Industrial fire brigades at refineries, tank farms and chemical works need to put large amounts of water or foam on a fire without sending people into gas, heat or the danger of an explosion. They need a remote-controlled, explosion-proof tracked robot with a pan-and-tilt water monitor and a lifting sensor mast. It also scouts: its operator must see, hear and measure gas from a safe distance.

The robot drives over concrete, gravel, hoses and kerbs, pulls its own charged hoses, and stands on level ground while it throws water. It must neither tip nor slide under its own jet. It works in radiant heat, spray and flammable gas, and travels in a small truck.

| Need | Target or limit |
|---|---|
| Yearly volume | 200 |
| Flow | 80 L/s, with 12 bar at the robot's inlets |
| Supply | two DN80 quick-coupled hoses |
| Monitor's foot | drilled as DN80 PN16, EN 1092-1 |
| Aim | at least 25° to each side; level to at least 75° |
| Camera height, raised | at least 1.4 m |
| Further sensors on top | 3 kg |
| Speed | at least 1.4 m/s |
| Hose drag, level, continuous | 2.5 kN |
| Pull on the hitch | 7 kN |
| Driving time at full load | at least 30 min |
| Charging | from the brigade's 48 V chargers |
| Radio range | at least 800 m |
| Length, width | at most 1,800 mm, 950 mm |
| Height, lowered, any aim | at most 1,450 mm |
| Mass | at most 700 kg |
| Clearance under the body | at least 110 mm |
| Protection | IP65; IEC 60079 for flammable gas |

## Design

**1. The jet sets the load**

80 L/s at 12 bar, less pipe losses, suits a nozzle equal to a smooth bore of 50 mm. The water leaves at 0.080 / 0.001963 = 41 m/s, which takes 8.3 bar in the nozzle. Recoil is 80 kg/s × 41 m/s = 3.3 kN. Should the valves on the way cost only 0.4 bar, 12 bar would drive 85 L/s, with a recoil of 3.7 kN; I reckon with that.

The tilt axis lies 775 mm above the ground and 585 mm ahead of the rear road wheels. A level jet at full recoil tips the robot back with 3.7 × 775 = 2,870 N m. I plan for 600 kg, with the centre of mass an estimated 283 mm ahead of those wheels. That rights 600 × 9.81 × 0.283 = 1,670 N m, so a level jet would rear the robot.

**2. Ease the low jet, not stretch the tracks**

Longer tracks could take the full level jet. For a margin of 26% the rear wheels would have to go about 380 mm further back, and the robot would be about 1,810 mm long, over the limit. A motorised pressure valve in the feed follows the tilt angle instead. Behind it, 3.7 kN of recoil goes with 10.7 bar, and 80 L/s with 9.4. It allows 10.7 bar from 35° up, 9 at 30°, 6.2 at 20° and 4.5 when level. With the pressure rising evenly between these, the worst moment comes near 8°, at 5.2 bar: 3.7 kN × 5.2/10.7 × (775 cos 8° − 585 sin 8°) mm = 1,230 N m, 26% below what rears the robot. The price is flow: a level jet gives 80 × √(4.5/9.4) = 55 L/s. Without power, a spring runs the valve back to a third of the flow. A valve that lags or sticks open could still let the robot rear, so the controller makes the tilt drive await the water at 35° and from then on hold the barrel no lower than the pressure measured behind the valve allows, while the valve goes by the barrel's angle or the one asked for, whichever is lower. That makes aiming low slower.

**3. A heavy flameproof hull**

A purged, pressurised hull would be lighter, but needs a gas supply and stops work at the first leak. Weight is useful here: below 440 kg, even the eased jet would rear the robot. So the hull is flameproof, of welded S355.

- I take 1 MPa for the explosion test. Keel, floor rib and partition keep the 8 mm panels to 208 mm: 1 × 208² / (2 × 8²) = 338 MPa, against a yield of 355. That leaves 5% on an assumed pressure, so the real one must be measured before release.
- The 15 mm lid spans 424 mm. Bare, it would see 1 × 424² / (2 × 15²) = 400 MPa, so it has three ribs below and one above. The ribbed lid's stress must still be worked out.
- Thirty-four M12 and six M10 screws hold the lid. They share about 430 kN, 11 kN each on average; a preload of 30 kN and some prying bring the worst to an estimated 58 kN. The end screws need class 10.9, not yet in the model: 8.8 is proved to only 49 kN.
- The flame path is 33 mm wide outside an O-ring, which keeps water out.
- The battery bay has 20 mm plate below and in front, where it meets obstacles.

**4. Drives inside, two shafts out**

Motors in the sprockets would each need a flameproof case in the mud. Inside the hull they share one, and the tub has only two shaft holes.

- Torque: 9.7 N m × 25 gives 242 N m, rated 230 after losses. At the track's cords, 135 mm from the axis, two sides pull 3.4 kN.
- Speed: 2,750 / 25 = 110 rpm, or 1.56 m/s.
- Shaft: 600 N m peak in its 34 mm neck gives 78 MPa, against a shear yield of about 375 for tempered 42CrMo4.
- Outer bearing: about 3.1 kN at the sprocket (1.7 of pull and 2 × 0.7 of track tension), 93 mm from the inner bearing on a 40 mm span, gives 7.2 kN. A 6208 is rated at about 30 kN.
- Brakes: 2 × 16 N m × 25 / 0.135 m = 5.9 kN, against 3.0 kN of level recoil at 35°.

**5. Soft middle, stiff ends**

Rigid wheels would load the hull with each kerb. Each side has three trailing arms and a front bogie that also carries the idler. The middle springs have 40 N/mm. The end ones have 240 N/mm, because the rear takes the recoil and the front the track's pull.

**6. A barrel that crosses both axes**

A barrel beside the pan axis would need less pipe, but 30 mm of offset makes 3.7 kN × 30 mm = 111 N m, more than the pan drive's 85. So the water loops round the right side and comes back through the tilt axis to a central barrel.

- Both swivels share their pieces: crossed roller bearings, a 54-tooth worm wheel and a single-start worm, which should lock itself. A handwheel works each without power.
- Thrust at 12 bar on the 88 mm seal bore is 7.3 kN; the bearings are rated at 44 kN static. The recoil's moment about the pan bearings, up to 460 N m over their 39 mm span, adds 12 kN across each.
- Torque: 3.5 N m × 54 × 0.45 = 85 N m. Barrel, nozzle and water, about 15 kg at 0.35 m, need 52.
- A sleeve slides 45 mm over a fixed baffle to change from jet to spray.

**7. A screw mast beside the pipe**

The feed pipe takes the middle of the deck, so the mast stands 100 mm to the right, 20 mm clear of it. A pneumatic mast needs a compressor and sinks when it leaks. A Tr20x4 screw lifts 500 mm at 25 mm/s and stays put. It gives 400 N; the mast's rod, the head and 3 kg of further sensors weigh about 120 N.

**8. Power, cables and heat**

A 48 V, 100 Ah pack lies low and forward. Cables leave the hull through flameproof glands and potted bushings. The 6 mm mast cable bends to R38 in a drag chain, and slack loops serve pan and tilt. An umbrella spray beside the mast and a cone under the nozzle wet the robot.

**Making, at 200 a year**

- Hull, lid and beams: laser-cut plate, welded, with the joint faces milled afterwards.
- Arms, bogies, damper seats and swivel housings: investment cast, since bosses and webs meet at odd angles; only bores, faces and threads are machined.
- Pipe bends: sand cast round a core, for a tight 60 mm radius.
- Wheels, shafts, caps and nozzle: turned.
- Covers: 2 mm sheet, laser cut, bent and welded; end panels 3 mm, the mast's column 1.5 mm.
- Bought: tracks, dampers, motors, reducers, brakes, battery, electronics, cameras, valves, worm wheels and bearings.

**Assembly and service**

1. Weld the hull, machine its seats and pressure-test it.
2. Lower in the drives; push in the shaft cartridges from outside, then tighten the reducers.
3. Hang the beams; fit arms, dampers, wheels and tracks.
4. Fit fan, battery and trays; plug in the leads with the fuse out.
5. Build the mast on the lid, close the lid and gauge its gap. Push in the fuse and shut the hatch.
6. Fit pipework, covers, sensor head and monitor.

For service, take off the nose, open the hatch and draw the fuse first. Once its forty screws are out, the lid lifts by four eyes with all that it carries.

**Check against the brief**

- Flow: missed below 32°, down to 55 L/s when level. Above that, reached only if the open pressure valve takes no more than 0.9 bar. That spends all 12 bar on estimated losses, so a flow test must prove it before release: 8.3 bar in the nozzle, an estimated 1.1 in the pipe behind the valve and about 0.8 for entering the collector and leaving it make 10.2, which leaves 1.8 of the 12 bar for the check valves and the open pressure valve. The check valves take about 0.9 of that if all the speed in their 62 mm seats, 13 m/s, is lost. So the pressure valve must be bought with a Kv of at least 288 / √0.9 = 304 m³/h. The ring gap round the baffle is 12.6 mm wide for this. One of 11.5 mm, equal to a smooth bore of 47, would need 12.5 bar even before those valves and fall a few percent short; the slower jet of the wider gap may reach a little less far. The low jet has no such cure, since 80 L/s when level would also need a friction of 3.3 / 5.9 = 0.56. Question to the buyer: are 55 L/s when level, rising to 80 at 32°, enough?
- Tipping: met by calculation as long as the valve follows the tilt, 26% in hand on the estimated centre of mass. Pitch on the springs is to be tested. So is the tilt drive's limit, on a tethered robot, with the valve run open under a level jet.
- Sliding: needs a friction of 0.38 at 35°; to be tested on wet ground.
- Hoses and monitor's foot: met, two DN80 couplings and the DN80 PN16 drilling.
- Foam: can come premixed through the hoses; its throw needs a trial.
- Aim: met, 30° to each side and 0 to 85°.
- Camera height: met, 1,634 mm. Further sensors: the lift carries 3 kg, 120 N in all of its 400, but the head's roof still needs threads and a cable entry for them.
- Speed: met, 1.56 m/s.
- Hose drag: met by the drives, 3.4 kN less about 0.5 kN of rolling drag. It needs a friction of 0.42; to be tested on wet ground.
- Hitch: met; 7,000 / (2 × 16 × 15) = 15 MPa in shear behind the eye's hole, against 205 at yield.
- Driving time: the drives' 2 × 70 A × 48 V and the 24 V loads' 17 A make 7,130 W; 4,800 Wh / 7,130 W = 40 min, or 32 from 80% of the charge; met by the battery. The drives shed 6.7 − 5.3 = 1.4 kW in the closed hull; how warm it gets is yet to be calculated.
- Charging: the port takes 54.6 V at up to 20 A; whether the brigade's chargers suit it and its socket must be asked.
- Radio: units rated for 1 km; to be tested on site.
- Scouting: met within radio range, with six cameras, two-way sound and a gas detector.
- Length 1,635 mm, width 840 mm, height 1,276 mm with the nozzle up: met.
- Mass: 600 kg planned, but the parts may add up to an estimated 680, only 3% below the limit; to be summed from suppliers' weights, then weighed.
- Clearance: met, 125 mm at rest under the bow's skid and 130 under the floor.
- Kerbs, hoses and gravel: not shown; the idler's axis is 238 mm up, but climbing must be tried.
- IP65, IEC 60079 and radiant heat: to be tested. The lid's gap, an estimated 0.16 mm under pressure against 0.2 allowed, leaves little in hand. That limit is for gas group IIB; the buyer must say whether hydrogen or acetylene occur, which need tighter joints.
- Trade-off: forty lid screws make access to the electronics slow.

The model that follows has no remedy for the low jet's flow, and the buyer's answer on it holds up the release. So do the explosion pressure, the flow test and the test of the tilt drive's limit. The last comes first, because that limit keeps the robot on its tracks.

design.py (build123d, millimetres) builds the pieces and their assembly, and ends with product, the parts list, where each made piece names the folder of its shop programs. Its other words: bodies: what moves as one, the first standing still; joins: how the copies of a body hold; joints: a tree, each at 0 in the pose drawn; stops: copies that meet at the end of a range; loops: pins that close a linkage; couples: gears, screws, belts and cables; rolls: how it runs on the floor; springs: their two ends; cables: drawn only; order: each copy with the way it comes from, and how far; show: about six seconds of the product at work; along: threaded on before the wire is fixed; yearly: how many are made in a year; spec: the ratings, loads, sizes and flows of such a product; drives: what moves each axis; tools: tool points with their payload. Part 1 of 5:

FILE: design.py
"""Explosion-proof tracked fire-fighting and scouting robot: 80 L/s pan-and-tilt monitor, lifting sensor mast.

x runs forward, y to the robot's left, z up."""

import contextlib
import functools
import math

from build123d import *


# ---- Flameproof hull. Keel, floor rib and partition divide its 8 mm plates into panels of 210 or less, which stay below yield at the 1 MPa of an explosion test.
# The battery bay is of heavy plate all round: it meets the obstacles, and its weight stands against the jet's recoil.
HULL_REAR, HULL_FRONT, HULL_FLOOR = 45, 1140, 130
HULL_Y = 220  # half width
WALL, HULL_BEND, GLACIS = 8, 12, 90
BAY_X, BAY_T, BAY_BEND = 719, 20, 25  # where the bow begins, its plate and its bends
CHEEK_X, CHEEK_EDGE = 782, 10  # plates on the bay's sides
SKID = (90, 410, 25)  # on the bow's slope, where it rides over steps
LID_TOP, LID_PLATE, RIM_PLATE, MILLED = 365, 15, 15, 2  # both faces of the flame path are milled after welding
LID_UNDER = LID_TOP - LID_PLATE
JOINT_Z = LID_UNDER + MILLED
HULL_TOP = JOINT_Z - RIM_PLATE + MILLED
INNER_Y, FLOOR_TOP, BAY_FLOOR = HULL_Y - WALL, HULL_FLOOR + WALL, HULL_FLOOR + BAY_T
# The lid is ribbed across, and its M12 screws, tightened to 30 kN, stand close to the walls so that the joint pries little: at 1 MPa they carry 58 kN at most,
# and the flame path opens less than 0.2
RIM_OUT, LID_SCREW_OUT = 31, 14  # beyond the walls
LID_RIB_XS, LID_RIB = (180, 297, 700), (12, 38, 207, 140)  # under the lid: thickness, depth, and half length at the root and at the crest
BAY_RIB_X, BAY_RIB, RIB_END = 900, (15, 50, 200, 110), 16  # on the lid, over the battery
LID_LAND, LID_GROOVE, LID_CORD = 2, (4, 2.3), 3  # an O-ring round each room's mouth; outside it the flame path is 33 wide, and 9 to a screw's hole
HATCH_X, HATCH_BORE, HATCH_SEAT, HATCH_D, HATCH_PCD = 1020, 104, 124, 150, 128  # over the battery's fuses
HATCH_H, HATCH_T, HATCH_SPIGOT, HATCH_SEAL = 22, 10, 34, 5
PARTITION_X, CAP_BAR_X, CAP_BAR = 510, 524, (45, 30)  # the bar on the partition is a flame path between the two rooms
CAP_BAR_YS, ACCESS_D = [s * y for s in (-1, 1) for y in (64, 112, 160)], 18  # its screws, and the holes over them in the rear deck
KEEL_H, FLOOR_RIB_H = 100, 90
BED_T, SHIM_T, BOSS_H, SMALL_BOSS_H = 15, 1, 20, 11
LIFTING_XS, LIFTING_Y, BREATHERS = (451, 922), 239, [(262, 170), (790, -185), (790, 185)]  # on the lid
PARTITION_GLANDS = [(s * y, z) for s in (-1, 1) for y, z in ((105, 185), (150, 185), (170, 305))]  # y, z
LID_GLANDS = [(x, y) for y in (-165, -110, 110, 165) for x in (570, 650)] + [(610, 137)]
WIDE, NARROW, POTTED, POWER = "Cable gland", "Narrow gland", "Potted bushing", "Motor bushing"
PARTITION_ENTRIES, LID_ENTRIES = 2 * [NARROW, POWER, NARROW], [POTTED, POTTED, NARROW, POTTED, NARROW, WIDE, WIDE, NARROW, NARROW]
MONITOR_GLAND, TOW_Z = LID_GLANDS[5], 215

# ---- Running gear
TRACK_Y, TRACK_W = 345, 150
BAND, TREAD, LUG_H, LINKS, BOW = 16, 10, 23, 48, 2800  # BOW: radius of the free runs
SPROCKET, TEETH, ROOT_R, TIP_R, SPROCKET_T = (131, 225), 14, 126, 150, 20
ROAD_D, IDLER_D, ROLLER_D = 115, 128, 75
AXLE_Z = BAND + TREAD + ROAD_D / 2
PIVOTS = [(448 + 220 * k, 212) for k in range(3)]
ARM_AXLE = (-118, AXLE_Z - PIVOTS[0][1])  # from the pivot
BOGIE, IDLER, FRONT_AXLE = (1093, 262), (1205, 238), (1030, AXLE_Z)
ROLLERS = [(433, 410), (887, 410)]
SEAT_XS, SEAT_Z, SEAT_NOSE = [x - 76 for x, _ in PIVOTS] + [954], 287, 46
SEAT_SCREWS, BEAM_DOWELS = [(dx, z) for dx in (-11, 11) for z in (205, 250)], [(845, 240), (1040, 240)]
PAD_T, BEAM_T, FOOT_T, NECK_R = 20, 20, 26, 10  # the seats' necks bear 20 MPa for each kN of the damper
SEAT_PAD = (50, 34, 3)  # on a seat's top: how far out, diameter and height
BEAM_Y = HULL_Y + PAD_T + BEAM_T  # outer face
OUTRIGGER_TOP, OUTRIGGER_END, SHELF_T, STAND_SCREW = 352, 390, 10, 40
ARM_T, HUB_W, PIVOT_W, PIVOT_SEAT = 16, 36, 88, 32
WHEEL_SEAT, CLIP_GROOVE, CLIP_Z = 46.98, (49.5, 1.85), HUB_W / 2 - 14  # M7, as all bearing seats
PIVOT_BOSS, WHEEL_BOSS, GUIDE_SLOT = 72, 62, ARM_T + 0.6
DISC_IN, DISC_OUT, NUT_SEAT, CAP_T, CAP_PCD, PIVOT_PCD = 34, 62, 44, 4, 44, 59
SHIELD_D, NUT_POCKET, AXLE_HEAD, AXLE_SOCKET = 54, 35, 8, 10
SHOCK_L, SWING = 158, (-4, 20)  # eye to eye, and the middle arms' travel in degrees
SPRING_TOP, SPRING_FOOT, SPRING_OD = 27, 23, 52
# The end stations are the stiff ones: the rear takes the jet's recoil, and the front the track's pull, which at the drives' rating uses 11 of its 23 of bump.
# As drawn the springs give 560 N and 1680 N, which carry the robot at this height with the tracks set to 700 N.
SPRINGS = {"Damper": (7, 6.5, 40, 122), "End damper": (10, 5.5, 240, 115)}  # wire, turns, N/mm and free length
END_STROKE = (6, 23)  # droop and bump
FORK_GAP, FORK_W = 16.4, 33.6  # for a shoulder screw ISO 7379 10 x 25
JACK_ANGLE, JACK_FACE, JACK_HEAD, JACK_TRAVEL, GUIDE_H = 20, 66, 79, 7, 56  # track tensioner; its travel is each way
JACK_ROOM, BLOCK_SCREW = 20, -30  # half the room for a spanner, and the set screw's place from the idler
PRONG, UPPER_PRONG = 44, 60  # the fork's edges from the idler; a step loads the upper prong alone
BOGIE_CAP_TURN = 45  # of the screws in the bogie's pivot cap

# ---- Track drives
DRIVE_Y, REDUCER_NOSE, MOTOR_L, DRIVE_RATIO = 70, 100, 190, 25
REDUCER_SCREWS = [(x, y) for x in (-52, 66) for y in (-48, 48)]
SLEEVE_PCD, COVER_PCD, SPROCKET_PCD, MOTOR_PCD = 126, 93, 84, 145
BRAKE_D, BRAKE_L, BRAKE_PCD = 128, 48.4, 112
BOSS_Y, BEARING_YS, SLEEVE_END, HUB_YS = 240, (243, 283), 304, (318, 378)
COUPLING_Y, COUPLING_L, SHAFT_IN = 135, 75, 174
SPLINE, SPLINE_END, SPLINE_PLAY = (1.25, 30), 200, 0.05  # involute: module and teeth
DRIVE_KEYWAY, WHEEL_KEYWAY = (12, 23.3), (6, 47.8)  # DIN 6885: width, and reach from the axis

# ---- Electrics
BATTERY_X, BATTERY, BATTERY_CHAMFER = 922, (380, 400, 190), 75
BATTERY_SCREWS = [(x, y) for x in (-150, 80) for y in (-188, 188)]
BATTERY_PAD, LEDGE = 6, (116, 58)  # the pack's sockets stand on a ledge along its top rear edge: its length and depth
POLE_X, POLE, POLE_BEAD = 826, (20, 12), 7  # the sockets' place, their diameter and height, and the height of the bead that the plug latches on
PLUG_AXIS, PLUG_REACH, LUG_AXIS, LUG_REACH = 18, 62, 6, 42  # where the lead leaves a plug and a lug
FUSE = (44, 80, 40)
SERVO_Y, CONVERTER_Y, CHARGING_Y = 128, 54, 176
POLES = {"Power plug": (-SERVO_Y, 0, SERVO_Y), "Auxiliary plug": (CONVERTER_Y, CHARGING_Y)}  # minus, plus, minus; converter, charging
TRAY_X, TRAY, TRAY_T, SHELF_UP = 616, (180, 410), 6, 100
TRAY_Z = FLOOR_TOP + SMALL_BOSS_H
TRAY_SCREWS = [(x, y) for x in (-62, 76) for y in (-192, 192)]
BOARD, BOARD_AT = (150, 180), (0, -75)
BOARD_SCREWS = [(x, y) for x in (-70, 70) for y in (-85, 0, 85)] + [(0, -56), (0, 56)]
BOARD_T, BOARD_POST = 1.6, 10
PLUGS = {"Lift motor": (-58, -68), "Limit switches": (-37, -68), "Mast head": (-46, -35), "Valve": (-6, -35), "Tail": (31, -35), "Stop circuit": (52, -35), "Right lamp": (30, -82),
         "Front camera": (16, -68), "Scanner": (50, -68), "Left lamp": (66, 64), "Monitor": (39, 80), "Radios": (0, 78), "Supply": (-28, 80), "Drives": (-48, 80),
         "Key switch": (-36, 70), "Contactor": (-62, 66), "Fan": (-66, 48)}
# name: size, places on its tray, and its two screws' distance from the middle along x
POWER_UNITS = {"Servo drive": ((150, 90, 58), [(0, -SERVO_Y), (0, SERVO_Y)], 81), "Converter": ((130, 54, 48), [(0, CONVERTER_Y)], 71), "Contactor": ((48, 48, 60), [(-41, 0)], 31),
               "Precharge relay": ((30, 28, 36), [(20, -CONVERTER_Y)], 21), "Precharge resistor": ((50, 16, 16), [(-48, -CONVERTER_Y)], 31)}
TERMINALS, TERMINAL_H = {"Servo drive": (-54, 18), "Contactor": (-13, 13)}, 66  # M8 posts along a unit's top: for the bus bar, and for the battery's lead
BUS_BAR = (20, 3)
CONTROL_UNITS = {"Data radio": ((110, 62, 26), [(0, 62)], 61), "Video radio": ((110, 62, 32), [(0, 138)], 61), "Switch barrier": ((70, 22, 40), [(0, -186)], 41)}
FAN_AT, FAN, FAN_PITCH, FAN_BRACKET_T, FAN_FOOT = (340, 194), 120, 105, 5, [(38, -40), (38, 40)]

# ---- Waterway and monitor
PIPE_D, PIPE_WALL, BEND_R = 100, 6, 60
INLET_Y, INLET_Z, INLET_BACK, VALVE_L, COCK_AT = 100, 440, -137, 160, 114
HEADER_X, HEADER, HEADER_WALL = 180, (100, 330, 130), 8
HEADER_Z, FEED_Z = 432, 425
DRAIN, DRAIN_Z, DRAIN_X = (22, 14), 383, 30  # tube from the collector's floor, the lowest point of the waterway, and its end
FLAP_T, FLAP_HINGE = 4, (0, 34, 38)  # the check valve's hinge lies behind its disc, which covers the seat all round
THROTTLE = 372, 492  # ends of the pressure valve in the feed
STANDPIPE_X, STANDPIPE_D, STANDPIPE_TOP, SPRAY_S = 345, 18, 780, 235  # self-cooling: a water umbrella beside the mast and a cone under the nozzle
PAN_X, PAN_Z, TILT_X, TILT_Z = 775, 572, 915, 775
FLANGE_D, FLANGE_PCD, FLANGE_T = 200, 160, 15  # diameter and holes as DN80 PN16, EN 1092-1
FLANGE_Z = FEED_Z + BEND_R + FLANGE_T
LEG_Y, LEG_T, LEG_SCREWS = 83, 10, [(dx, 132) for dx in (-70, 70)]
HEADER_SCREW_Y = 192
SPIGOT_NECK, SWIVEL_L, WORM_Z = 30, 74, 26
MOUTH, RING_NUT, RING_NUT_T = -11, 118, 10  # the housing's lower end, and the thread, pitch 1.5, of the nut that takes the water's thrust
FINGER_ANGLE, FINGER_W, STOP_R, STOP_W, STOP_T = 105, 14, 78, 16, 8  # end stops: a finger on the housing meets two lugs on the spigot
STOP_BEYOND = 17  # degrees from the finger's middle at a range's end to the lug's middle: they meet 3 degrees past the range
WORM_MODULE, WORM_TEETH, WORM_D = 2, 54, 24
LEAD_ANGLE = math.degrees(math.asin(WORM_MODULE / WORM_D))
WORM_LEAD = math.pi * WORM_MODULE / math.cos(math.radians(LEAD_ANGLE))
WORM_X = round(WORM_TEETH * WORM_LEAD / math.tau + WORM_D / 2, 1)
TUNNEL, WORM_SEAT, MOTOR_SQUARE, WORM_CAP_PCD, GREASE_ANGLE = (-58, 54), 40, 47, 42, 60
WORM_SHIM, WORM_FLOAT = 0.5, 0.05  # both ends of the tunnel are faced, and the shim is picked to leave this end float
WORM_JOURNAL, WORM_SEAL, WORM_CAP_FLOOR = 11.95, (26, 7), -4  # a lip seal lies on the floor of the cap's bore, where the worm comes out to its handwheel
TUNNEL_D, LIFT_SEAT = 31.98, 27.98  # for bearings 6002 and 6001
PAN_MOTOR_ANGLE, LOOP_X = 165, 745
ELEVATION, PAN_RANGE, TILT_RANGE, SLEEVE_TRAVEL = 20, 30, (0, 85), 45
BARREL_END, BODY_END, SLEEVE_BACK, SLEEVE_STEP, SLEEVE_END_S, TIP = 200, 420, 320, 398, 468, 496  # along the jet
SPIDER_T, LUG_T = 12, 10
LIP_D, LIP_L = 83.3, 10  # the body's flared mouth, which sets the flow
SPIDER_PILOT, STEM_PILOT, PILOT_L = 92, 13, 8  # the bores that centre the spider in the body and the stem in the spider
# The sleeve slides on two PTFE bands, 81 apart at all settings, and never touches the body. Its rod pulls 93 off the axis, so it would lock only at a friction of 0.43.
SLEEVE_BORE, SLEEVE_LAND, SLEEVE_SEAL = 104.1, 103.6, 398
GUIDE_BAND, GUIDE_BAND_SS = (99, 104, 9.7), (324, 405)  # groove to ISO 10766
SLEEVE_SLOT, SLEEVE_SLOT_AT = (8, 24, 7), (115, 84, 445)  # width, length and depth; angle, radius and place along the jet
ACTUATOR_FLAT, ACTUATOR_ROD, ACTUATOR_SCREWS, SLEEVE_PCD_S = 56, (-80, 48), (219, 263), 131
NOZZLE_CAMERA_SCREWS = [(310, -91), (355, -91)]
STALK, STALK_TOP, JUNCTION_X = (-7, 80), 940, -110  # from the pan axis
DECK_Z, DECK_T = PAN_Z + 62, 10  # the shelf on the shoulder of the pan housing

# ---- Mast
MAST, MAST_STROKE, MAST_TOP, HEAD_Z = (370, -100), 500, 1000, 1066
LIFT_MODULE, LIFT_TEETH, LIFT_LEAD = 1.5, (40, 44), 4
LIFT_SPAN = LIFT_MODULE * sum(LIFT_TEETH) / 2
LIFT_PAD_T, MAST_SEAT = 10, (60.1, 3)  # the tube's recess in the lid is bored with the liner's hole
LIFT_Z = LID_UNDER - LIFT_PAD_T - 42  # underside of the lift bracket
MAST_FOOT = LID_TOP - MAST_SEAT[1]
LIFT_SCREWS, LIFT_DOWELS = [(x, y) for x in (-45, 45) for y in (-78, 20)], [(-45, -10), (45, -48)]
ROD_Z, DOG_Z, GUIDE_L, LINER_D = LID_TOP + 2, MAST_TOP - 25, 30, 30
SWITCH_ZS = ROD_Z + 10, ROD_Z + GUIDE_L + MAST_STROKE - 10  # each sees the guide ring 10 before its end
CHAIN_Y, CHAIN_R, CHAIN_LOW, CHAIN_END = 40, 38, 420, 700  # with the mast right up, a link still hangs straight under the fixed end
# The head is a flameproof case of 1.3 L: each joint in its wall is 12.5 long or more, or a thread
HEAD, HEAD_BASE_T, HEAD_WALL = (174, 138, 110), 14, 17
HEAD_LAND, HEAD_GROOVE, HEAD_CORD = 1.5, (2.5, 1.5), 2  # an O-ring in the base, inside the flame path
HEAD_SEAM, LOUVRE_X, LOUVRE_ZS, LOUVRE = 40, 57, range(27, 73, 9), (4, 20, 2)  # louvres: width, length and depth
HEAD_CHAMFER, BASE_CHAMFER = 15, 5
ROOM_CHAMFER, HEAD_SEAT, HEAD_BORE, GLASS_T = 20, 6, 50.1, 10
HEAD_SCREWS = [(x, y) for x in (-74, 74) for y in (-57, 57)]
PITCH_AT, PITCH_RANGE = (38, 54), 20  # x and z in the head

# ---- Covers
SHEET, END_T, COVER_Y, COVER_FOOT, DECK_TOP = 2, 3, 222, LID_TOP + 1, 508
REAR_X, STEP_X, NOSE_X, FRONT_X = 73, 620, 930, 1210
REAR_SECTION = [(COVER_Y, COVER_FOOT), (COVER_Y, 458), (175, DECK_TOP)]
MID_SECTION = [(COVER_Y, COVER_FOOT), (COVER_Y, 488), (202, DECK_TOP)]
NOSE_DROP, HUMP_X, HUMP_Y, HUMP_TOP = 51, 975, 52, 498
RAIL_ENDS, COVER_SCREWS, COVER_SCREW_Z = (250, 1165), [290, 360, 590, 660, 810, 960, 1150], LID_TOP + 12
LAMP_Y, LAMP_Z, FRONT_CAMERA_Z, BEZEL_PCD = 162, 408, 456, 62
SLOT_Y, SLOT_SCREW_Y = 185, 156  # in the front panel, under the lamps
GUARD_R, GUARD_X, GUARD_ZS, SCANNER_CABLE_Z = 56, 1244, (324, 410), 385
HOOK_Y, HOOK_CHAMFER, SKIRT_Y, SKIRT_X = 80, 20, 58, 264
HOOK_SIDE = [(490, DECK_TOP), (490, 652), (430, 726), (298, 726), (244, 662)]  # the chamfered edges
HOOK_THROAT = [(244, 626), (396, 626), (434, 579), (434, DECK_TOP)]
TAIL_X, TAIL_LOW, TAIL_CAMERA_Z, BEACON_X = 97, 598, 643, 192
COLUMN = [(746, 36, 57, 18), (985, 42, 62, 20), (1052, 28, 52, 14)]  # z, half length, half width, chamfer
COLUMN_SHEET = 1.5
AERIAL, AERIAL_H = (133, COVER_Y + 21, 456), 435
STATUS_LAMP, HOOK_PLUG = (335, -51), (308, -40)  # on the mast foot's top, from its middle plane
SKIRT_VENT, SKIRT_VENT_ZS = (5, 25, 7), range(519, 576, 11)  # from and to, behind the skirt's edge, and a slot's height
DECK_RING_D, DECK_RING_PCD, VISOR_W = 238, 222, 5
PANEL_HOLES = {"Stop button": (183, 458), "Key switch": (0, 462), "Charging socket": (183, 410)}

# ---- Threads: pitch, tap drill, clearance hole
THREAD = {3: (0.5, 2.5, 3.4), 4: (0.7, 3.3, 4.5), 5: (0.8, 4.2, 5.5), 6: (1, 5, 6.6), 8: (1.25, 6.8, 9), 10: (1.5, 8.5, 11),
          12: (1.75, 10.2, 13.5), 16: (2, 14, 18), 20: (2.5, 17.5, 22)}
X, Y, Z = Vector(1, 0, 0), Vector(0, 1, 0), Vector(0, 0, 1)
CUT = Mode.SUBTRACT


# ---------------------------------------------------------------- Features

def polar(r, angle, about=(0, 0)):
    return about[0] + r * math.cos(math.radians(angle)), about[1] + r * math.sin(math.radians(angle))


def circle_of(pcd, count, start=0):
    return [polar(pcd / 2, start + 360 * k / count) for k in range(count)]


def facing(point, way, x_dir=None):
    """A place whose z points along way."""
    way = Vector(way)
    return Location(Plane(Vector(point), x_dir=x_dir or (Y if abs(way.X) > 0.9 else X - way * way.X), z_dir=way))


def on(z, points, way=1):
    """Places on a face at height z that looks up (1) or down (-1)."""
    return [facing((x, y, z), Z * way) for x, y in points]


def section(*corners):
    """Half section of a round piece, corners as (diameter, z) or (diameter, z, chamfer)."""
    flat, points = [Vector(c[0] / 2, 0, c[1]) for c in corners], []
    for k, corner in enumerate(corners):
        near = flat[k - 1], flat[(k + 1) % len(flat)]
        points += [flat[k] + (p - flat[k]).normalized() * corner[2] for p in near] if len(corner) > 2 else [flat[k]]
    return Face(Wire.make_polygon(points))


def outline(*corners, plane=Plane.XY):
    """A face from corners (x, y) or (x, y, radius), looking along the plane's z."""
    turn = sum(a[0] * b[1] - a[1] * b[0] for a, b in zip(corners, corners[1:] + corners[:1]))
    face = Face(Wire.make_polygon([c[:2] for c in corners[::1 if turn > 0 else -1]]))
    for x, y, radius in (c for c in corners if len(c) > 2):
        face = face.fillet_2d(radius, [face.vertices().sort_by_distance((x, y, 0))[0]])
    return plane * face


def rounded(x0, x1, y0, y1, radius):
    return outline((x0, y0, radius), (x1, y0, radius), (x1, y1, radius), (x0, y1, radius))


def block(xs, ys, zs, mode=Mode.ADD):
    with Locations((sum(xs) / 2, sum(ys) / 2, sum(zs) / 2)):
        Box(abs(xs[1] - xs[0]), abs(ys[1] - ys[0]), abs(zs[1] - zs[0]), mode=mode)


def post(d, z0, z1, *ats, mode=Mode.ADD):
    """Round bars from z0 to z1 along each place's z."""
    with Locations(*(ats or [Pos()])), Locations((0, 0, (z0 + z1) / 2)):
        Cylinder(d / 2, abs(z1 - z0), mode=mode)


def bore(d, depth, *ats):
    post(d, -depth, 0, *ats, mode=CUT)


def sink(ats, *corners):
    """Takes a stepped hole, given as for section(), away at each place."""
    with Locations(*ats):
        add(Solid.revolve(section(*corners), 360, Axis.Z), mode=CUT)


def tap(d, depth, *ats):
    """Blind tapped holes: the tap drill goes two pitches deeper and ends in its point."""
    pitch, core, _ = THREAD[d]
    end = depth + 2 * pitch
    sink(ats, (0, 0), (d, 0), (d, -depth), (core, -depth), (core, -end), (0, -end - 0.3 * core))


def countersink(d, depth, *ats):
    """Through holes for ISO 10642 screws."""
    head, hole = 2.24 * d, THREAD[d][2]
    sink(ats, (0, 0), (head, 0), (hole, (hole - head) / 2), (hole, -depth), (0, -depth))


def seat(d, depth, *ats, lead=0.5):
    """A fitting bore with its lead-in."""
    sink(ats, (0, 0), (d + 2 * lead, 0), (d, -lead), (d, -depth), (0, -depth))


def keyseat(width, length, depth, at):
    extrude(at * rounded(-length / 2, length / 2, -width / 2, width / 2, width / 2 - 0.01), -depth, mode=CUT)


def keyway(width, reach, z0, z1):
    block((0, reach), (-width / 2, width / 2), (z0, z1), CUT)


def turned(*corners):
    with BuildPart() as piece:
        revolve(section(*corners), Axis.Z)
    return piece.part


def tube(outer, inner, length):
    return turned((inner, 0), (outer, 0), (outer, length), (inner, length))


def plate(face, thickness, *holes):
    """A flat piece on z = 0; holes as (diameter, points)."""
    with BuildPart() as piece:
        extrude(face, thickness)
        for d, points in holes:
            bore(d, thickness, *on(thickness, points))
    return piece.part


def gear_face(module, teeth, backlash, helix=0.0, addendum=1.0):
    """Involute teeth at 20 degrees, the first one on +x."""
    pitch = module * teeth / 2 / math.cos(math.radians(helix))
    pressure = math.atan(math.tan(math.radians(20)) / math.cos(math.radians(helix)))
    base, root, tip = pitch * math.cos(pressure), pitch - 1.25 * module, pitch + addendum * module
    roll = lambda r: math.tan(a := math.acos(min(base / r, 1))) - a
    half = lambda r: math.degrees(math.pi / 2 / teeth - backlash / 2 / pitch + roll(pitch) - roll(r))
    edges = []
    for mid in (360 * k / teeth for k in range(teeth)):
        up, down = ([polar(r, mid + way * half(r)) for r in (root, pitch, tip)[::-way]] for way in (-1, 1))
        edges += [Edge.make_three_point_arc(*up), Edge.make_line(up[2], down[0]), Edge.make_three_point_arc(*down),
                  Edge.make_line(down[2], polar(root, mid + 360 / teeth - half(root)))]
    return Face(Wire(edges))


def folded(facets, own, inside, thickness=SHEET, radius=SHEET):
    """Bent sheet. facets: flat polygons of a shell's outer skin, round the point inside; own: those of this piece, each bent
    from the first earlier one that it meets. At all other edges that two facets share, the inner corners meet for a weld."""
    polygons, normals = [], []
    for facet in facets:
        points = [Vector(p) for p in facet]
        normal = sum((a.cross(b) for a, b in zip(points, points[1:] + points[:1])), Vector()).normalized()
        way = 1 if normal.dot(points[0] - Vector(inside)) > 0 else -1
        polygons.append(points[::way])
        normals.append(normal * way)
    edges = lambda k: list(zip(polygons[k], polygons[k][1:] + polygons[k][:1]))
    meets = lambda k, a, b: next((j for j in range(len(facets)) if j != k and a in polygons[j] and b in polygons[j]), None)
    parents = {k: next(j for j in own[:n] if any(meets(k, a, b) == j for a, b in edges(k))) for n, k in enumerate(own) if n}
    solids, lines = [], {}
    for k in own:
        moved = []
        for a, b in edges(k):
            j, along, back = meets(k, a, b), (b - a).normalized(), 0
            if j is not None:
                half = math.tan(math.radians(normals[k].get_angle(normals[j])) / 2)
                back = (radius + thickness) * half if parents.get(k) == j or parents.get(j) == k else thickness * half + 0.05
            moved.append((j, along, *(p + normals[k].cross(along) * back for p in (a, b))))
        joints = []
        for (_, u, _, end), (_, v, start, _) in zip(moved[-1:] + moved, moved):
            turn = u.cross(v).dot(normals[k])
            joints.append([end, start] if abs(turn) < 1e-6 else [end + u * ((start - end).cross(v).dot(normals[k]) / turn)])
        for n, (j, *_) in enumerate(moved):
            lines[k, j] = joints[n][-1], joints[(n + 1) % len(moved)][0]
        solids.append(Solid.extrude(Face(Wire.make_polygon(sum(joints, []))), normals[k] * -thickness))
    for k, j in parents.items():
        a, b = lines[j, k]
        along = (b - a).normalized()
        low, high = sorted((p - a).dot(along) for p in lines[k, j])
        others = [p for m, n in parents.items() if n == j and m != k for p in lines[j, m]]  # where two bends meet, both stop short of the corner
        first, last = (1.5 * thickness * (p in others) for p in (a, b))
        a, b, down = a + along * max(low, first), a + along * min(high, (b - a).length - last), -normals[j]
        strip = Face(Wire.make_polygon([a, b, b + down * thickness, a + down * thickness]))
        solids.append(Solid.revolve(strip, normals[j].get_angle(normals[k]), Axis(a + down * (radius + thickness), along)))
    return solids[0].fuse(*solids[1:], tol=1e-4).clean()


def strip(*rows):
    """Facets between two rows of points."""
    return [[a, b, d, c] for a, b, c, d in zip(rows[0], rows[0][1:], rows[1], rows[1][1:])]


def angle_bracket(ys, foot, height, thickness):
    """An L whose foot lies on z = 0 and reaches to x = foot; its back is the plane x = 0."""
    return folded(strip(*[[(foot, y, 0), (0, y, 0), (0, y, height)] for y in ys]), [0, 1], (5, sum(ys) / 2, 5), thickness, 1.25 * thickness)


# ---------------------------------------------------------------- Standard parts

def hexagon(across, z0, z1):
    with BuildPart() as piece:
        with BuildSketch(Plane.XY.offset(z0)):
            RegularPolygon(across / 2, 6, major_radius=False)
        extrude(amount=z1 - z0)
        edge = 0.06 * across
        revolve(section((0, z0), (across - 0.2, z0), (1.2 * across, z0 + edge), (1.2 * across, z1 - edge), (across - 0.2, z1), (0, z1)), Axis.Z, mode=Mode.INTERSECT)
    return piece.part


def socket(across, top, depth):
    extrude(Pos(0, 0, top) * outline(*circle_of(across / math.cos(math.pi / 6), 6)), -depth, mode=CUT)


def make_screw(standard, d, length):
    tip, key = [(0, -length), (d, -length, 0.1 * d)], {3: 2.5, 4: 3, 5: 4, 6: 5, 8: 6, 10: 8, 12: 10, 16: 14}[d]
    with BuildPart() as screw:
        if standard == "ISO4762":
            head = {3: 5.5, 4: 7, 5: 8.5, 6: 10, 8: 13, 10: 16, 12: 18}[d]
            revolve(section(*tip, (d, 0), (head, 0), (head, d, 0.1 * d), (0, d)), Axis.Z)
            socket(key, d, 0.55 * d)
        elif standard == "ISO7380":
            head = 1.9 * d if d < 6 else 1.75 * d
            revolve(section(*tip, (d, 0), (head, 0), (head, 0.08 * d), (0.8 * head, 0.34 * d), (0.48 * head, 0.55 * d), (0, 0.55 * d)), Axis.Z)
            socket(0.62 * d, 0.55 * d, 0.35 * d)
        elif standard == "ISO10642":
            revolve(section(*tip, (d, -0.62 * d), (2.24 * d, 0), (0, 0)), Axis.Z)
            socket(0.62 * d, 0, 0.38 * d)
        elif standard == "ISO4017":
            across, high = {10: (16, 6.4), 12: (18, 7.5), 16: (24, 10)}[d]
            revolve(section(*tip, (d, 0), (0, 0)), Axis.Z)
            add(hexagon(across, 0, high))
        else:  # ISO 4026 set screw
            revolve(section(*tip, (d, 0), (0, 0)), Axis.Z)
            socket(d / 2, 0, 0.4 * d)
    return screw.part


def make_nut(d, across, high):
    with BuildPart() as nut:
        add(hexagon(across, 0, high))
        post(d, 0, high, mode=CUT)
    return nut.part


def make_lock_nut():  # ISO 7040 M12
    with BuildPart() as nut:
        add(make_nut(12, 18, 10.8))
        revolve(section((12, 10.8), (16.9, 10.8), (14.4, 14.4), (12, 14.4)), Axis.Z)
    return nut.part


def make_bearing_ring(inner, outer, width, outside):
    split = inner + (0.32 if inner < 80 else 0.42) * (outer - inner)
    if outside:
        return turned((split + 0.1, 0), (outer, 0, 0.3), (outer, width, 0.3), (split + 0.1, width))
    return turned((inner, 0, 0.3), (split, 0), (split, width), (inner, width, 0.3))


def make_o_ring(inner, cord):
    with BuildPart() as ring:
        Torus((inner + cord) / 2, cord / 2)
    return ring.part


def cord_ring(face, cord):
    """An O-ring as it lies in a groove along the face's outline."""
    line = face.outer_wire()
    with BuildPart() as ring:
        sweep(Face(Wire.make_circle(cord / 2, Plane(line @ 0, z_dir=line % 0))), line)
    return ring.part


def make_circlip(inner, outer, thickness):
    with BuildPart() as clip:
        add(tube(outer, inner, thickness))
        block((0, outer), (-4, 4), (0, thickness), CUT)
    return clip.part


def make_key(width, high, length):  # DIN 6885 A
    return plate(rounded(-length / 2, length / 2, -width / 2, width / 2, width / 2 - 0.01), high)


def make_dowel(d, length):  # ISO 2338
    return turned((0, 0), (d, 0, 0.08 * d), (d, length, 0.08 * d), (0, length))


def make_shoulder_screw():  # ISO 7379 10 x 25, M8
    with BuildPart() as screw:
        revolve(section((0, -38), (8, -38, 0.7), (8, -25), (9.97, -25), (9.97, 0), (16, 0), (16, 7, 0.6), (0, 7)), Axis.Z)
        socket(5, 7, 4)
    return screw.part


def make_standoff(d, across, length, stud):
    with BuildPart() as spacer:
        add(hexagon(across, 0, length))
        post(d, -stud, 0)
        bore(d, min(2.5 * d, length - 2), Pos(0, 0, length))
    return spacer.part


def make_grommet(hole, inner):  # z = 0 on the sheet's outer face
    return turned((inner, 2.5), (hole + 5, 2.5, 1), (hole + 5, 0), (hole, 0), (hole, -SHEET), (hole + 3, -SHEET), (hole + 3, -SHEET - 1.5, 1), (inner, -SHEET - 1.5))


def make_blind_grommet(hole, high=1.5):  # z = 0 on the sheet's outer face
    return turned((0, high), (hole + 4, high, high - 0.5), (hole + 4, 0), (hole, 0), (hole, -SHEET), (hole + 3, -SHEET), (hole + 3, -SHEET - 1.5, 1), (hole - 4, -SHEET - 1.5), (hole - 4, 0), (0, 0))


def make_cable_bush(length):  # for a 9 hole; z = 0 on the sheet's face
    return turned((6.6, 1.2), (11.5, 1.2, 0.4), (11.5, 0), (8.9, 0), (8.9, -length, 0.3), (6.6, -length))


def make_small_gland():  # M12 x 1.5
    with BuildPart() as gland:
        revolve(section((0, -9), (12, -9, 0.7), (12, 0), (14, 0), (14, 16, 2), (0, 16)), Axis.Z)
        add([hexagon(15, 0, 4), hexagon(15, 6, 12)])
        post(6, -9, 16, mode=CUT)
    return gland.part


def make_cable_gland(d, across, inner):  # pitch 1.5, Ex d
    with BuildPart() as gland:
        revolve(section((0, -12), (d, -12, 0.7), (d, 0), (d + 2, 0), (d + 2, 24, 1.2), (0, 24)), Axis.Z)
        add([hexagon(across, 0, 6), hexagon(across, 9, 17)])
        post(inner, -12, 24, mode=CUT)
    return gland.part


# ---------------------------------------------------------------- Hull

BELLY_PROFILE = [(HULL_REAR, HULL_TOP), (HULL_REAR, HULL_FLOOR), (BAY_X, HULL_FLOOR)]
BOW_PROFILE = [(BAY_X, HULL_FLOOR), (HULL_FRONT - GLACIS, HULL_FLOOR), (HULL_FRONT, HULL_FLOOR + GLACIS), (HULL_FRONT, HULL_TOP)]
PARTITION_TOP, CAP_BAR_SCREWS = JOINT_Z + MILLED - CAP_BAR[1], [(CAP_BAR_X, y) for y in CAP_BAR_YS]
LID_ROOMS = [(HULL_REAR + WALL, CAP_BAR_X - CAP_BAR[0] / 2), (CAP_BAR_X + CAP_BAR[0] / 2, HULL_FRONT - BAY_T)]
BED_ENDS = SPROCKET[0] - 64, SPROCKET[0] + 84
LID_SIDE_SCREWS = [(HULL_REAR - LID_SCREW_OUT + k * (HULL_FRONT - HULL_REAR + 2 * LID_SCREW_OUT) / 12, s * (HULL_Y + LID_SCREW_OUT)) for k in range(13) for s in (-1, 1)]
LID_END_SCREWS = [(x, k * (HULL_Y + LID_SCREW_OUT) / 5) for x in (HULL_REAR - LID_SCREW_OUT, HULL_FRONT + LID_SCREW_OUT) for k in (-3, -1, 1, 3)]
LID_SCREWS = LID_SIDE_SCREWS + LID_END_SCREWS
BED_SCREWS = [(SPROCKET[0] + x, s * DRIVE_Y + y) for s in (-1, 1) for x, y in REDUCER_SCREWS]


def lid_outline():
    return rounded(HULL_REAR - RIM_OUT, HULL_FRONT + RIM_OUT, -HULL_Y - RIM_OUT, HULL_Y + RIM_OUT, 14)


def hull_plate(profile, order, thickness, radius):
    with BuildPart() as shell:
        add(folded(strip(*[[(x, y, z) for x, z in profile] for y in (-INNER_Y, INNER_Y)]), order, (600, 0, 250), thickness, radius))
    return shell.part


def make_hull_belly():
    return hull_plate(BELLY_PROFILE, [1, 0], WALL, HULL_BEND)


def make_hull_bow():
    return hull_plate(BOW_PROFILE, [0, 1, 2], BAY_T, BAY_BEND)


def make_hull_side():
    corners = [BELLY_PROFILE[0], (*BELLY_PROFILE[1], HULL_BEND + WALL), *[(*c, BAY_BEND + BAY_T) for c in BOW_PROFILE[1:-1]], BOW_PROFILE[-1]]
    return plate(outline(*corners), WALL, (140.4, [SPROCKET]))


def make_partition():
    return plate(outline((-INNER_Y, FLOOR_TOP), (INNER_Y, FLOOR_TOP), (INNER_Y, PARTITION_TOP), (-INNER_Y, PARTITION_TOP)), WALL,
                 *[(25 if name == POWER else 20, [at]) for name, at in zip(PARTITION_ENTRIES, PARTITION_GLANDS)])


def make_partition_bar():
    with BuildPart() as bar:
        block((-CAP_BAR[0] / 2, CAP_BAR[0] / 2), (-INNER_Y, INNER_Y), (0, CAP_BAR[1] - MILLED))
        tap(10, 15, *on(CAP_BAR[1] - MILLED, [(0, y) for y in CAP_BAR_YS]))
    return bar.part


def make_keel():  # it stands between the two drives and rises along the rear wall
    rear, bed, top = HULL_REAR + WALL, FLOOR_TOP + BED_T, FLOOR_TOP + KEEL_H
    return plate(outline((rear, bed), (BED_ENDS[1], bed), (BED_ENDS[1], FLOOR_TOP), (PARTITION_X, FLOOR_TOP), (PARTITION_X, top), (rear + 110, top, 40), (rear + 20, HULL_TOP - 10), (rear, HULL_TOP - 10)), WALL)


def make_floor_rib():
    top = FLOOR_TOP + FLOOR_RIB_H
    return plate(outline((-INNER_Y, FLOOR_TOP), (INNER_Y, FLOOR_TOP), (INNER_Y, top), (-INNER_Y, top)), WALL)


def make_bay_cheek():  # it carries the side beam's front half; the windows take the pivots' nuts
    low, front, top, glacis = HULL_FLOOR + CHEEK_EDGE, HULL_FRONT - CHEEK_EDGE, HULL_TOP - CHEEK_EDGE, GLACIS - 0.6 * CHEEK_EDGE
    return plate(outline((CHEEK_X, low, 6), (front - glacis, low, 35), (front, low + glacis, 35), (front, top, 6), (CHEEK_X, top, 6)), PAD_T,
                 (40, [PIVOTS[2], BOGIE]), (8, [(x + dx, z) for x in SEAT_XS[2:] for dx, z in SEAT_SCREWS]), (10, BEAM_DOWELS))


def make_bow_skid():
    return plate(rounded(-SKID[0] / 2, SKID[0] / 2, -SKID[1] / 2, SKID[1] / 2, 12), SKID[2])


def make_hull_rim():  # its holes lie outside the flameproof room
    with BuildPart() as rim:
        add(plate(lid_outline(), RIM_PLATE - MILLED, (12, LID_SCREWS)))
        extrude(rounded(LID_ROOMS[0][0], LID_ROOMS[1][1], -INNER_Y, INNER_Y, 8), RIM_PLATE, mode=CUT)
    return rim.part


def lid_island(room):
    """What is left standing of the lid's underside; it drops into the room's mouth and guides the lid."""
    return rounded(room[0] + 1, room[1] - 1, 1 - INNER_Y, INNER_Y - 1, 8)


def lid_groove(room, across):
    """The outline that lies so far across the seal's groove from its inner wall."""
    out = LID_LAND + across
    return rounded(room[0] - out, room[1] + out, -INNER_Y - out, INNER_Y + out, 4 + out)


def make_lid():
    with BuildPart() as lid:
        extrude(Pos(0, 0, MILLED) * lid_outline(), LID_PLATE - MILLED)
        for room in LID_ROOMS:
            extrude(lid_island(room), MILLED)
            extrude(Pos(0, 0, MILLED) * (lid_groove(room, LID_GROOVE[0]) - lid_groove(room, 0)), LID_GROOVE[1], dir=Z, mode=CUT)
        bore(13.5, LID_PLATE, *on(LID_PLATE, LID_SCREWS))
        bore(11, LID_PLATE, *on(LID_PLATE, CAP_BAR_SCREWS))
        bore(HATCH_SEAT + 0.4, LID_PLATE, Pos(HATCH_X, 0, LID_PLATE))
        bore(20, LID_PLATE, *on(LID_PLATE, LID_GLANDS + BREATHERS))
        bore(MAST_SEAT[0], MAST_SEAT[1], Pos(*MAST, LID_PLATE))
        bore(LINER_D, LID_PLATE, Pos(*MAST, LID_PLATE))
    return lid.part


def make_lid_seal(room):
    return cord_ring(lid_groove(room, LID_GROOVE[0] / 2), LID_CORD)


def cross_rib(thickness, depth, root, crest):
    return plate(outline((-root, 0), (root, 0), (root, RIB_END, 5), (crest, depth, 40), (-crest, depth, 40), (-root, RIB_END, 5)), thickness)


def make_lid_rib():
    return cross_rib(*LID_RIB)


def make_bay_rib():
    return cross_rib(*BAY_RIB)


HATCH_SCREWS = circle_of(HATCH_PCD, 6)


def make_hatch_ring():  # z = 0 on the lid; its holes are blind
    low = MILLED - LID_PLATE
    with BuildPart() as ring:
        revolve(section((HATCH_BORE, low, 0.5), (HATCH_SEAT, low, 1), (HATCH_SEAT, 0), (HATCH_D, 0), (HATCH_D, HATCH_H, 1), (HATCH_BORE, HATCH_H, 1.5)), Axis.Z)
        tap(8, 12, *on(HATCH_H, HATCH_SCREWS))
    return ring.part


def make_hatch_cover():  # below the O-ring 99 x 3 its spigot is a flame path 26 long; a screw in the middle hole draws it out
    spigot = HATCH_BORE - 0.1
    with BuildPart() as cover:
        revolve(section((0, -HATCH_SPIGOT), (spigot, -HATCH_SPIGOT, 1), (spigot, -HATCH_SEAL - 2), (99.3, -HATCH_SEAL - 2), (99.3, 2 - HATCH_SEAL), (spigot, 2 - HATCH_SEAL),
                        (spigot, 0), (HATCH_D, 0), (HATCH_D, HATCH_T, 1), (0, HATCH_T)), Axis.Z)
        bore(9, HATCH_T, *on(HATCH_T, HATCH_SCREWS))
        tap(8, 14, Pos(0, 0, HATCH_T))
    return cover.part


def make_lifting_eye():  # four lift the lid or the whole robot
    return plate(outline((-30, 0), (30, 0), (25, 55, 22), (-25, 55, 22)), 10, (22, [(0, 30)]))


def make_breather():  # sintered, M20 x 1.5
    with BuildPart() as breather:
        revolve(section((0, -12), (20, -12, 1), (20, 0), (22, 0), (22, 14, 2), (0, 14)), Axis.Z)
        add(hexagon(24, 0, 7))
    return breather.part


def make_sleeve_boss():
    high = BOSS_Y - HULL_Y
    with BuildPart() as boss:
        revolve(section((90, -WALL, 0.5), (140, -WALL, 1), (140, 0), (156, 0), (156, high, 1), (90, high, 1)), Axis.Z)
        tap(10, 14, *on(high, circle_of(SLEEVE_PCD, 6)))
    return boss.part


def make_beam_pad():  # the wall behind it makes its holes blind
    return plate(rounded(-26, 26, 188, 267, 6), PAD_T, (8, SEAT_SCREWS))


def make_drive_bed():
    return plate(rounded(*BED_ENDS, -136, 136, 8), BED_T, (10, BED_SCREWS))


def make_reducer_shim():  # 0.5 to 1.5 thick, picked to bring the reducer in line with its shaft
    return plate(rounded(-64, 84, -62, 62, 5), SHIM_T, (11, REDUCER_SCREWS))


def make_large_boss():
    return turned((10, 0), (28, 0), (28, BOSS_H, 0.5), (10, BOSS_H))


def make_small_boss():
    return turned((6, 0), (20, 0), (20, SMALL_BOSS_H, 0.5), (6, SMALL_BOSS_H))


def make_tow_eye():
    return plate(outline((0, -45), (0, 45), (-62, 28, 24), (-62, -28, 24)), 15, (28, [(-32, 0)]))


def make_cover_rail():
    with BuildPart() as rail:
        block(RAIL_ENDS, (-5, 5), (0, 20))
        bore(6, 10, *[facing((x, 5, COVER_SCREW_Z - LID_TOP), Y) for x in COVER_SCREWS])
    return rail.part


# ---------------------------------------------------------------- Suspension

EYE_XS = [x - SEAT_NOSE for x in SEAT_XS[:3]] + [SEAT_XS[3] + SEAT_NOSE]


def lower_eye(pivot, eye_x, lean):
    """The damper's lower eye, from the pivot; it lies lean ahead of the upper one."""
    return eye_x + lean - pivot[0], SEAT_Z - math.sqrt(SHOCK_L ** 2 - lean ** 2) - pivot[1]


def shock_length(pivot, eye_x, eye, swing):
    point = Vector(eye).rotate(Axis.Z, -swing) + Vector(pivot)
    return (point - Vector(eye_x, SEAT_Z)).length


ARM_EYE, BOGIE_EYE = lower_eye(PIVOTS[0], EYE_XS[0], 2), lower_eye(BOGIE, EYE_XS[3], 36)
BOGIE_AXLE, BOGIE_IDLER = [(p[0] - BOGIE[0], p[1] - BOGIE[1]) for p in (FRONT_AXLE, IDLER)]
DROOP, BUMP = (abs(shock_length(PIVOTS[0], EYE_XS[0], ARM_EYE, a) - SHOCK_L) for a in SWING)
STROKES = {"Damper": (DROOP, BUMP), "End damper": END_STROKE}


def end_swing(pivot, eye_x, eye):
    """The angles at which an arm's end damper is out and home."""
    lengths = {a / 50: shock_length(pivot, eye_x, eye, a / 50) for a in range(-500, 1000)}
    within = [a for a, length in lengths.items() if -END_STROKE[0] <= SHOCK_L - length <= END_STROKE[1]]
    return within[0], within[-1]


SWINGS = [end_swing(PIVOTS[0], EYE_XS[0], ARM_EYE), SWING, SWING, end_swing(BOGIE, EYE_XS[3], BOGIE_EYE)]


def make_side_beam():
    ears = [c for x, _ in ROLLERS[::-1] for c in ((x + 45, 268, 12), (x + 30, 334, 6), (x - 30, 334, 6), (x - 45, 268, 12))]
    corners = [(SEAT_XS[0] - 32, 182, 8), (1020, 182, 30), (BOGIE[0] + 36, 228, 24), (BOGIE[0] + 36, 296, 24), (1055, 296, 20), (1025, 268, 20), *ears, (SEAT_XS[0] - 32, 268, 8)]
    return plate(outline(*corners), BEAM_T, (25, PIVOTS + [BOGIE]), (9, [(x + dx, z) for x in SEAT_XS for dx, z in SEAT_SCREWS]), (10.1, BEAM_DOWELS))


def make_outrigger():  # box section 40 x 70 x 3
    with BuildPart() as arm:
        extrude(rounded(-20, 20, -35, 35, 5), OUTRIGGER_END - BEAM_Y)
        extrude(rounded(-17, 17, -32, 32, 2), OUTRIGGER_END - BEAM_Y, mode=CUT)
    return arm.part


def make_outrigger_cap():
    return plate(rounded(-20, 20, -35, 35, 5), END_T)


def make_roller_shelf():
    return plate(rounded(-52, 52, -24, 24, 5), SHELF_T, (8, [(-STAND_SCREW, 0), (STAND_SCREW, 0)]))


def wheel_bores(x, y):
    """One bore for two 6204 bearings, each against a circlip (DIN 472) near the middle."""
    for way in (1, -1):
        seat(WHEEL_SEAT, HUB_W / 2, *on(way * HUB_W / 2, [(x, y)], way))
        post(CLIP_GROOVE[0], way * CLIP_Z, way * (CLIP_Z - CLIP_GROOVE[1]), Pos(x, y), mode=CUT)


def make_roller_stand():
    foot = OUTRIGGER_TOP + SHELF_T - ROLLERS[0][1]
    with BuildPart() as stand:
        extrude(outline((-50, foot), (50, foot), (50, foot + 10), (28.5, foot + 10, 4.5), (28.5, 28.5, 28.4), (-28.5, 28.5, 28.4), (-28.5, foot + 10, 4.5), (-50, foot + 10)), HUB_W / 2, both=True)
        wheel_bores(0, 0)
        bore(9, 10, *[facing((x, foot + 10, 0), Y) for x in (-STAND_SCREW, STAND_SCREW)])
    return stand.part


PIN_RING = TRACK_Y - BEAM_Y - PIVOT_W / 2 + 5

def make_pivot_pin():  # z = 0 on the beam's face; an O-ring 41 x 3 on its neck keeps water out of the greased bushes
    neck, end = TRACK_Y - BEAM_Y - PIVOT_SEAT - 2.1, TRACK_Y - BEAM_Y + PIVOT_SEAT + 2.1
    with BuildPart() as pin:
        revolve(section((0, -BEAM_T - 18), (20, -BEAM_T - 18, 1.5), (20, -BEAM_T), (16.4, -BEAM_T), (16.4, 4 - BEAM_T), (24.97, 4 - BEAM_T, 0.5), (24.97, 0),
                        (52, 0), (52, 8), (45.6, 18), (45.6, PIN_RING - 2), (41, PIN_RING - 2), (41, PIN_RING + 2), (45.6, PIN_RING + 2), (45.6, neck, 0.5),
                        (29.97, neck), (29.97, end, 1), (0, end)), Axis.Z)
        tap(8, 18, Pos(0, 0, end))
    return pin.part


def make_pivot_washer():
    return tube(42, 9, END_T)


def hub_cap(d, thickness, screw, pcd):
    with BuildPart() as cap:
        revolve(section((0, 0), (d, 0), (d, thickness, 0.8), (0, thickness)), Axis.Z)
        countersink(screw, thickness, *on(thickness, circle_of(pcd, 4)))
    return cap.part


def make_pivot_cap():
    return hub_cap(75, 5, 5, PIVOT_PCD)


def make_wheel_cap():
    return hub_cap(65, CAP_T, 4, CAP_PCD)


def make_roller_cap():
    return hub_cap(56, CAP_T, 4, CAP_PCD)


def arm_body(web, axle, eye):
    """An arm as it is cast: web, pivot boss, wheel hub and the damper's ear."""
    with BuildPart() as arm:
        extrude(web, ARM_T / 2, both=True)
        post(PIVOT_BOSS, -PIVOT_W / 2, PIVOT_W / 2)
        post(WHEEL_BOSS, -HUB_W / 2, HUB_W / 2, Pos(*axle))
        extrude(outline((axle[0] - 19, axle[1] + 20), (axle[0] + 19, axle[1] + 20), (eye[0] + 12, eye[1] + 12, 11), (eye[0] - 11, eye[1] + 12, 11)), ARM_T / 2, both=True)
        fillet([edge for edge in arm.edges().filter_by(GeomType.CIRCLE) if abs(abs(edge.center().Z) - ARM_T / 2) < 0.01 and round(2 * edge.radius) in (PIVOT_BOSS, WHEEL_BOSS)], 2)
    return arm.part


def arm_bores(axle, eye, cap_turn=0):
    post(34, -PIVOT_W / 2, PIVOT_W / 2, mode=CUT)
    for way in (1, -1):  # alike on both faces, so that one arm serves left and right
        sink(on(way * PIVOT_W / 2, [(0, 0)], way), (0, 0), (47, 0), (46, -0.5), (46, PIVOT_SEAT - PIVOT_W / 2),
             (35, PIVOT_SEAT - PIVOT_W / 2), (34, PIVOT_SEAT - PIVOT_W / 2 - 0.5), (0, PIVOT_SEAT - PIVOT_W / 2 - 0.5))
        tap(5, 10, *on(way * PIVOT_W / 2, circle_of(PIVOT_PCD, 4, cap_turn), way))
    wheel_bores(*axle)
    post(10.1, -ARM_T / 2, ARM_T / 2, Pos(*eye), mode=CUT)


def trailing_arm_body():
    across = Vector(-ARM_AXLE[1], ARM_AXLE[0]).normalized() * 20
    return arm_body(outline(*[tuple(p)[:2] for p in (across, -across, Vector(ARM_AXLE) - across, Vector(ARM_AXLE) + across)]), ARM_AXLE, ARM_EYE)


def make_trailing_arm():
    with BuildPart() as arm:
        add(trailing_arm_body())
        arm_bores(ARM_AXLE, ARM_EYE)
    return arm.part


def along_jack(u, v, *radius):
    return *polar(v, JACK_ANGLE + 90, polar(u, JACK_ANGLE, BOGIE_IDLER)), *radius


BLOCK_SCREW_AT = facing(along_jack(BLOCK_SCREW, UPPER_PRONG), polar(1, JACK_ANGLE + 90))


def bogie_body():
    web = outline((-24, -15), (-8, -62, 45), (-12, -110, 35), (-56, -132), BOGIE_AXLE, (BOGIE_AXLE[0] + 20, BOGIE_AXLE[1] - 20), along_jack(-30, -PRONG, 20),
                  along_jack(22, -PRONG, 8), along_jack(22, PRONG, 8), along_jack(-8, UPPER_PRONG, 20), along_jack(-80, UPPER_PRONG))
    return arm_body(web, BOGIE_AXLE, BOGIE_EYE)


def jack_slot(less=0):
    """The fork that guides the idler block, and the pocket for the jack screw's head."""
    half, back, end = GUIDE_H / 2 + 0.1 - less, less + 2 - JACK_FACE - JACK_TRAVEL, less - JACK_HEAD - 6.4
    side = [(30, half), (back, half, 5.5), (back, JACK_ROOM - less), (end, JACK_ROOM - less, 5.5)]
    return outline(*[along_jack(*c) for c in side + [(u, -v, *r) for u, v, *r in side[::-1]]])


def make_front_bogie():
    with BuildPart() as bogie:
        add(bogie_body())
        arm_bores(BOGIE_AXLE, BOGIE_EYE, BOGIE_CAP_TURN)
        extrude(jack_slot(), ARM_T, both=True, mode=CUT)
        sink([BLOCK_SCREW_AT], (0, 0), (6.6, 0), (6.6, PRONG - UPPER_PRONG + 0.2), (6, PRONG - UPPER_PRONG), (6, GUIDE_H / 2 - UPPER_PRONG), (0, GUIDE_H / 2 - UPPER_PRONG))
    return bogie.part


def make_idler_block():
    with BuildPart() as slider:
        extrude(outline((-JACK_FACE, -14, 4), (8 - JACK_FACE, -37, 4), (31, -37, 20), (31, 37, 20), (8 - JACK_FACE, 37, 4), (-JACK_FACE, 14, 4)), HUB_W / 2, both=True)
        for way in (1, -1):
            block((-JACK_FACE - 1, 40), (way * GUIDE_H / 2, way * 40), (-GUIDE_SLOT / 2, GUIDE_SLOT / 2), CUT)
        wheel_bores(0, 0)
        tap(10, 25, facing((-JACK_FACE, 0, 0), -X))
    return slider.part


def shock_seat_body(hand):
    """z = 0 at the damper's eye, the nose along +x; hand: 1 if it reaches out along +y from the beam's face."""
    out = TRACK_Y - BEAM_Y
    with BuildPart() as bracket:
        extrude(outline((-22, -95, 4), (22, -95, 4), (22, 21), (-22, 21), plane=Plane.XZ), -hand * FOOT_T)
        block((-22, 22), (0, hand * (out + FORK_W / 2)), (-17, 21))
        for way in (1, -1):
            cheek = outline((20, -13), (SEAT_NOSE + 13, -13, 12.9), (SEAT_NOSE + 13, 13, 12.9), (20, 13), plane=Plane.XZ.offset(-hand * (out + way * FORK_GAP / 2)))
            extrude(cheek, -hand * way * (FORK_W - FORK_GAP) / 2)
        roots = [edge for edge in bracket.edges() if abs((p := edge.center()).X - 22) < 0.01 and abs(p.Z) < 0.01 and FOOT_T < abs(p.Y) < out + FORK_GAP]
        fillet(roots, 3)
        fillet(bracket.edges().sort_by_distance((0, hand * FOOT_T, -17))[0], NECK_R)
        with Locations((0, hand * SEAT_PAD[0], 21)):
            Cone(SEAT_PAD[1] / 2 + SEAT_PAD[2], SEAT_PAD[1] / 2, SEAT_PAD[2], align=(Align.CENTER, Align.CENTER, Align.MIN))
    return bracket.part


def shock_seat(hand):
    out = TRACK_Y - BEAM_Y
    with BuildPart() as bracket:
        add(shock_seat_body(hand))
        bore(9, FOOT_T, *[facing((dx, hand * FOOT_T, z - SEAT_Z), Y * hand) for dx, z in SEAT_SCREWS])
        eye = facing((SEAT_NOSE, hand * (out + FORK_W / 2), 0), Y * hand)
        bore(10.1, FORK_W / 2, eye)
        bore(8, FORK_W, eye)
    return bracket.part


def make_shock_seat_left():
    return shock_seat(1)


def make_shock_seat_right():
    return shock_seat(-1)


def cylinder_end(kind):
    """From the upper eye; the lower spring seat meets it at full bump."""
    return SHOCK_L - SPRING_FOOT - STROKES[kind][1]


def make_damper_body(kind):  # the upper eye at the origin, its pin along y
    end = cylinder_end(kind)
    with BuildPart() as body:
        revolve(section((0, -8), (15, -8), (15, -21), (30, -24), (SPRING_OD, -24), (SPRING_OD, -SPRING_TOP), (30, -SPRING_TOP), (30, -end, 1), (10.1, -end),
                        (10.1, 5 - end), (22, 5 - end), (22, -28), (0, -28)), Axis.Z)
        if kind == "End damper":  # a cone backs the heavy spring's seat
            revolve(section((0, -20), (22, -20), (SPRING_OD, -24), (0, -24)), Axis.Z)
        post(22, -8, 8, facing((0, 0, 0), Y))
        post(10.05, -8, 8, facing((0, 0, 0), Y), mode=CUT)
    return body.part


def make_damper_rod(kind):
    piston, foot = 5 - cylinder_end(kind) + STROKES[kind][0], SPRING_FOOT - SHOCK_L
    eye, under = facing((0, 0, -SHOCK_L), Y), foot - (5 if kind == "End damper" else 2)
    with BuildPart() as rod:
        extrude(outline((-11, under), (-11, -SHOCK_L - 11, 10.9), (11, -SHOCK_L - 11, 10.9), (11, under), plane=Plane.XZ), FORK_W / 2, both=True)
        block((-12, 12), (-FORK_GAP / 2, FORK_GAP / 2), (-SHOCK_L - 12, -SHOCK_L + 17), CUT)
        revolve(section((0, under), (SPRING_OD, under), (SPRING_OD, foot), (10, foot), (10, piston), (21.9, piston), (21.9, piston + 3), (0, piston + 3)), Axis.Z)
        post(8, -FORK_W / 2, 0, eye, mode=CUT)
        post(10.05, 0, FORK_W / 2, eye, mode=CUT)
    return rod.part


def make_damper_spring(kind):  # ends open and ground; 780 MPa at full bump
    wire, turns, *_ = SPRINGS[kind]
    length, radius = SHOCK_L - SPRING_TOP - SPRING_FOOT, (SPRING_OD - wire) / 2
    coil = Edge.make_helix(length / (turns + 1), length, radius)
    with BuildPart() as spring:
        add(Solid.sweep(Face(Wire.make_circle(wire / 2, Plane(coil @ 0, z_dir=coil % 0))), Wire(coil), is_frenet=True))
        block((-30, 30), (-30, 30), (-10, 0), CUT)
        block((-30, 30), (-30, 30), (length, length + 10), CUT)
    return spring.part


def make_pivot_bush():  # flanged composite bush 30 x 34 x 26
    return turned((30, -24), (34, -24, 0.6), (34, 0), (42, 0), (42, 2), (30, 2))
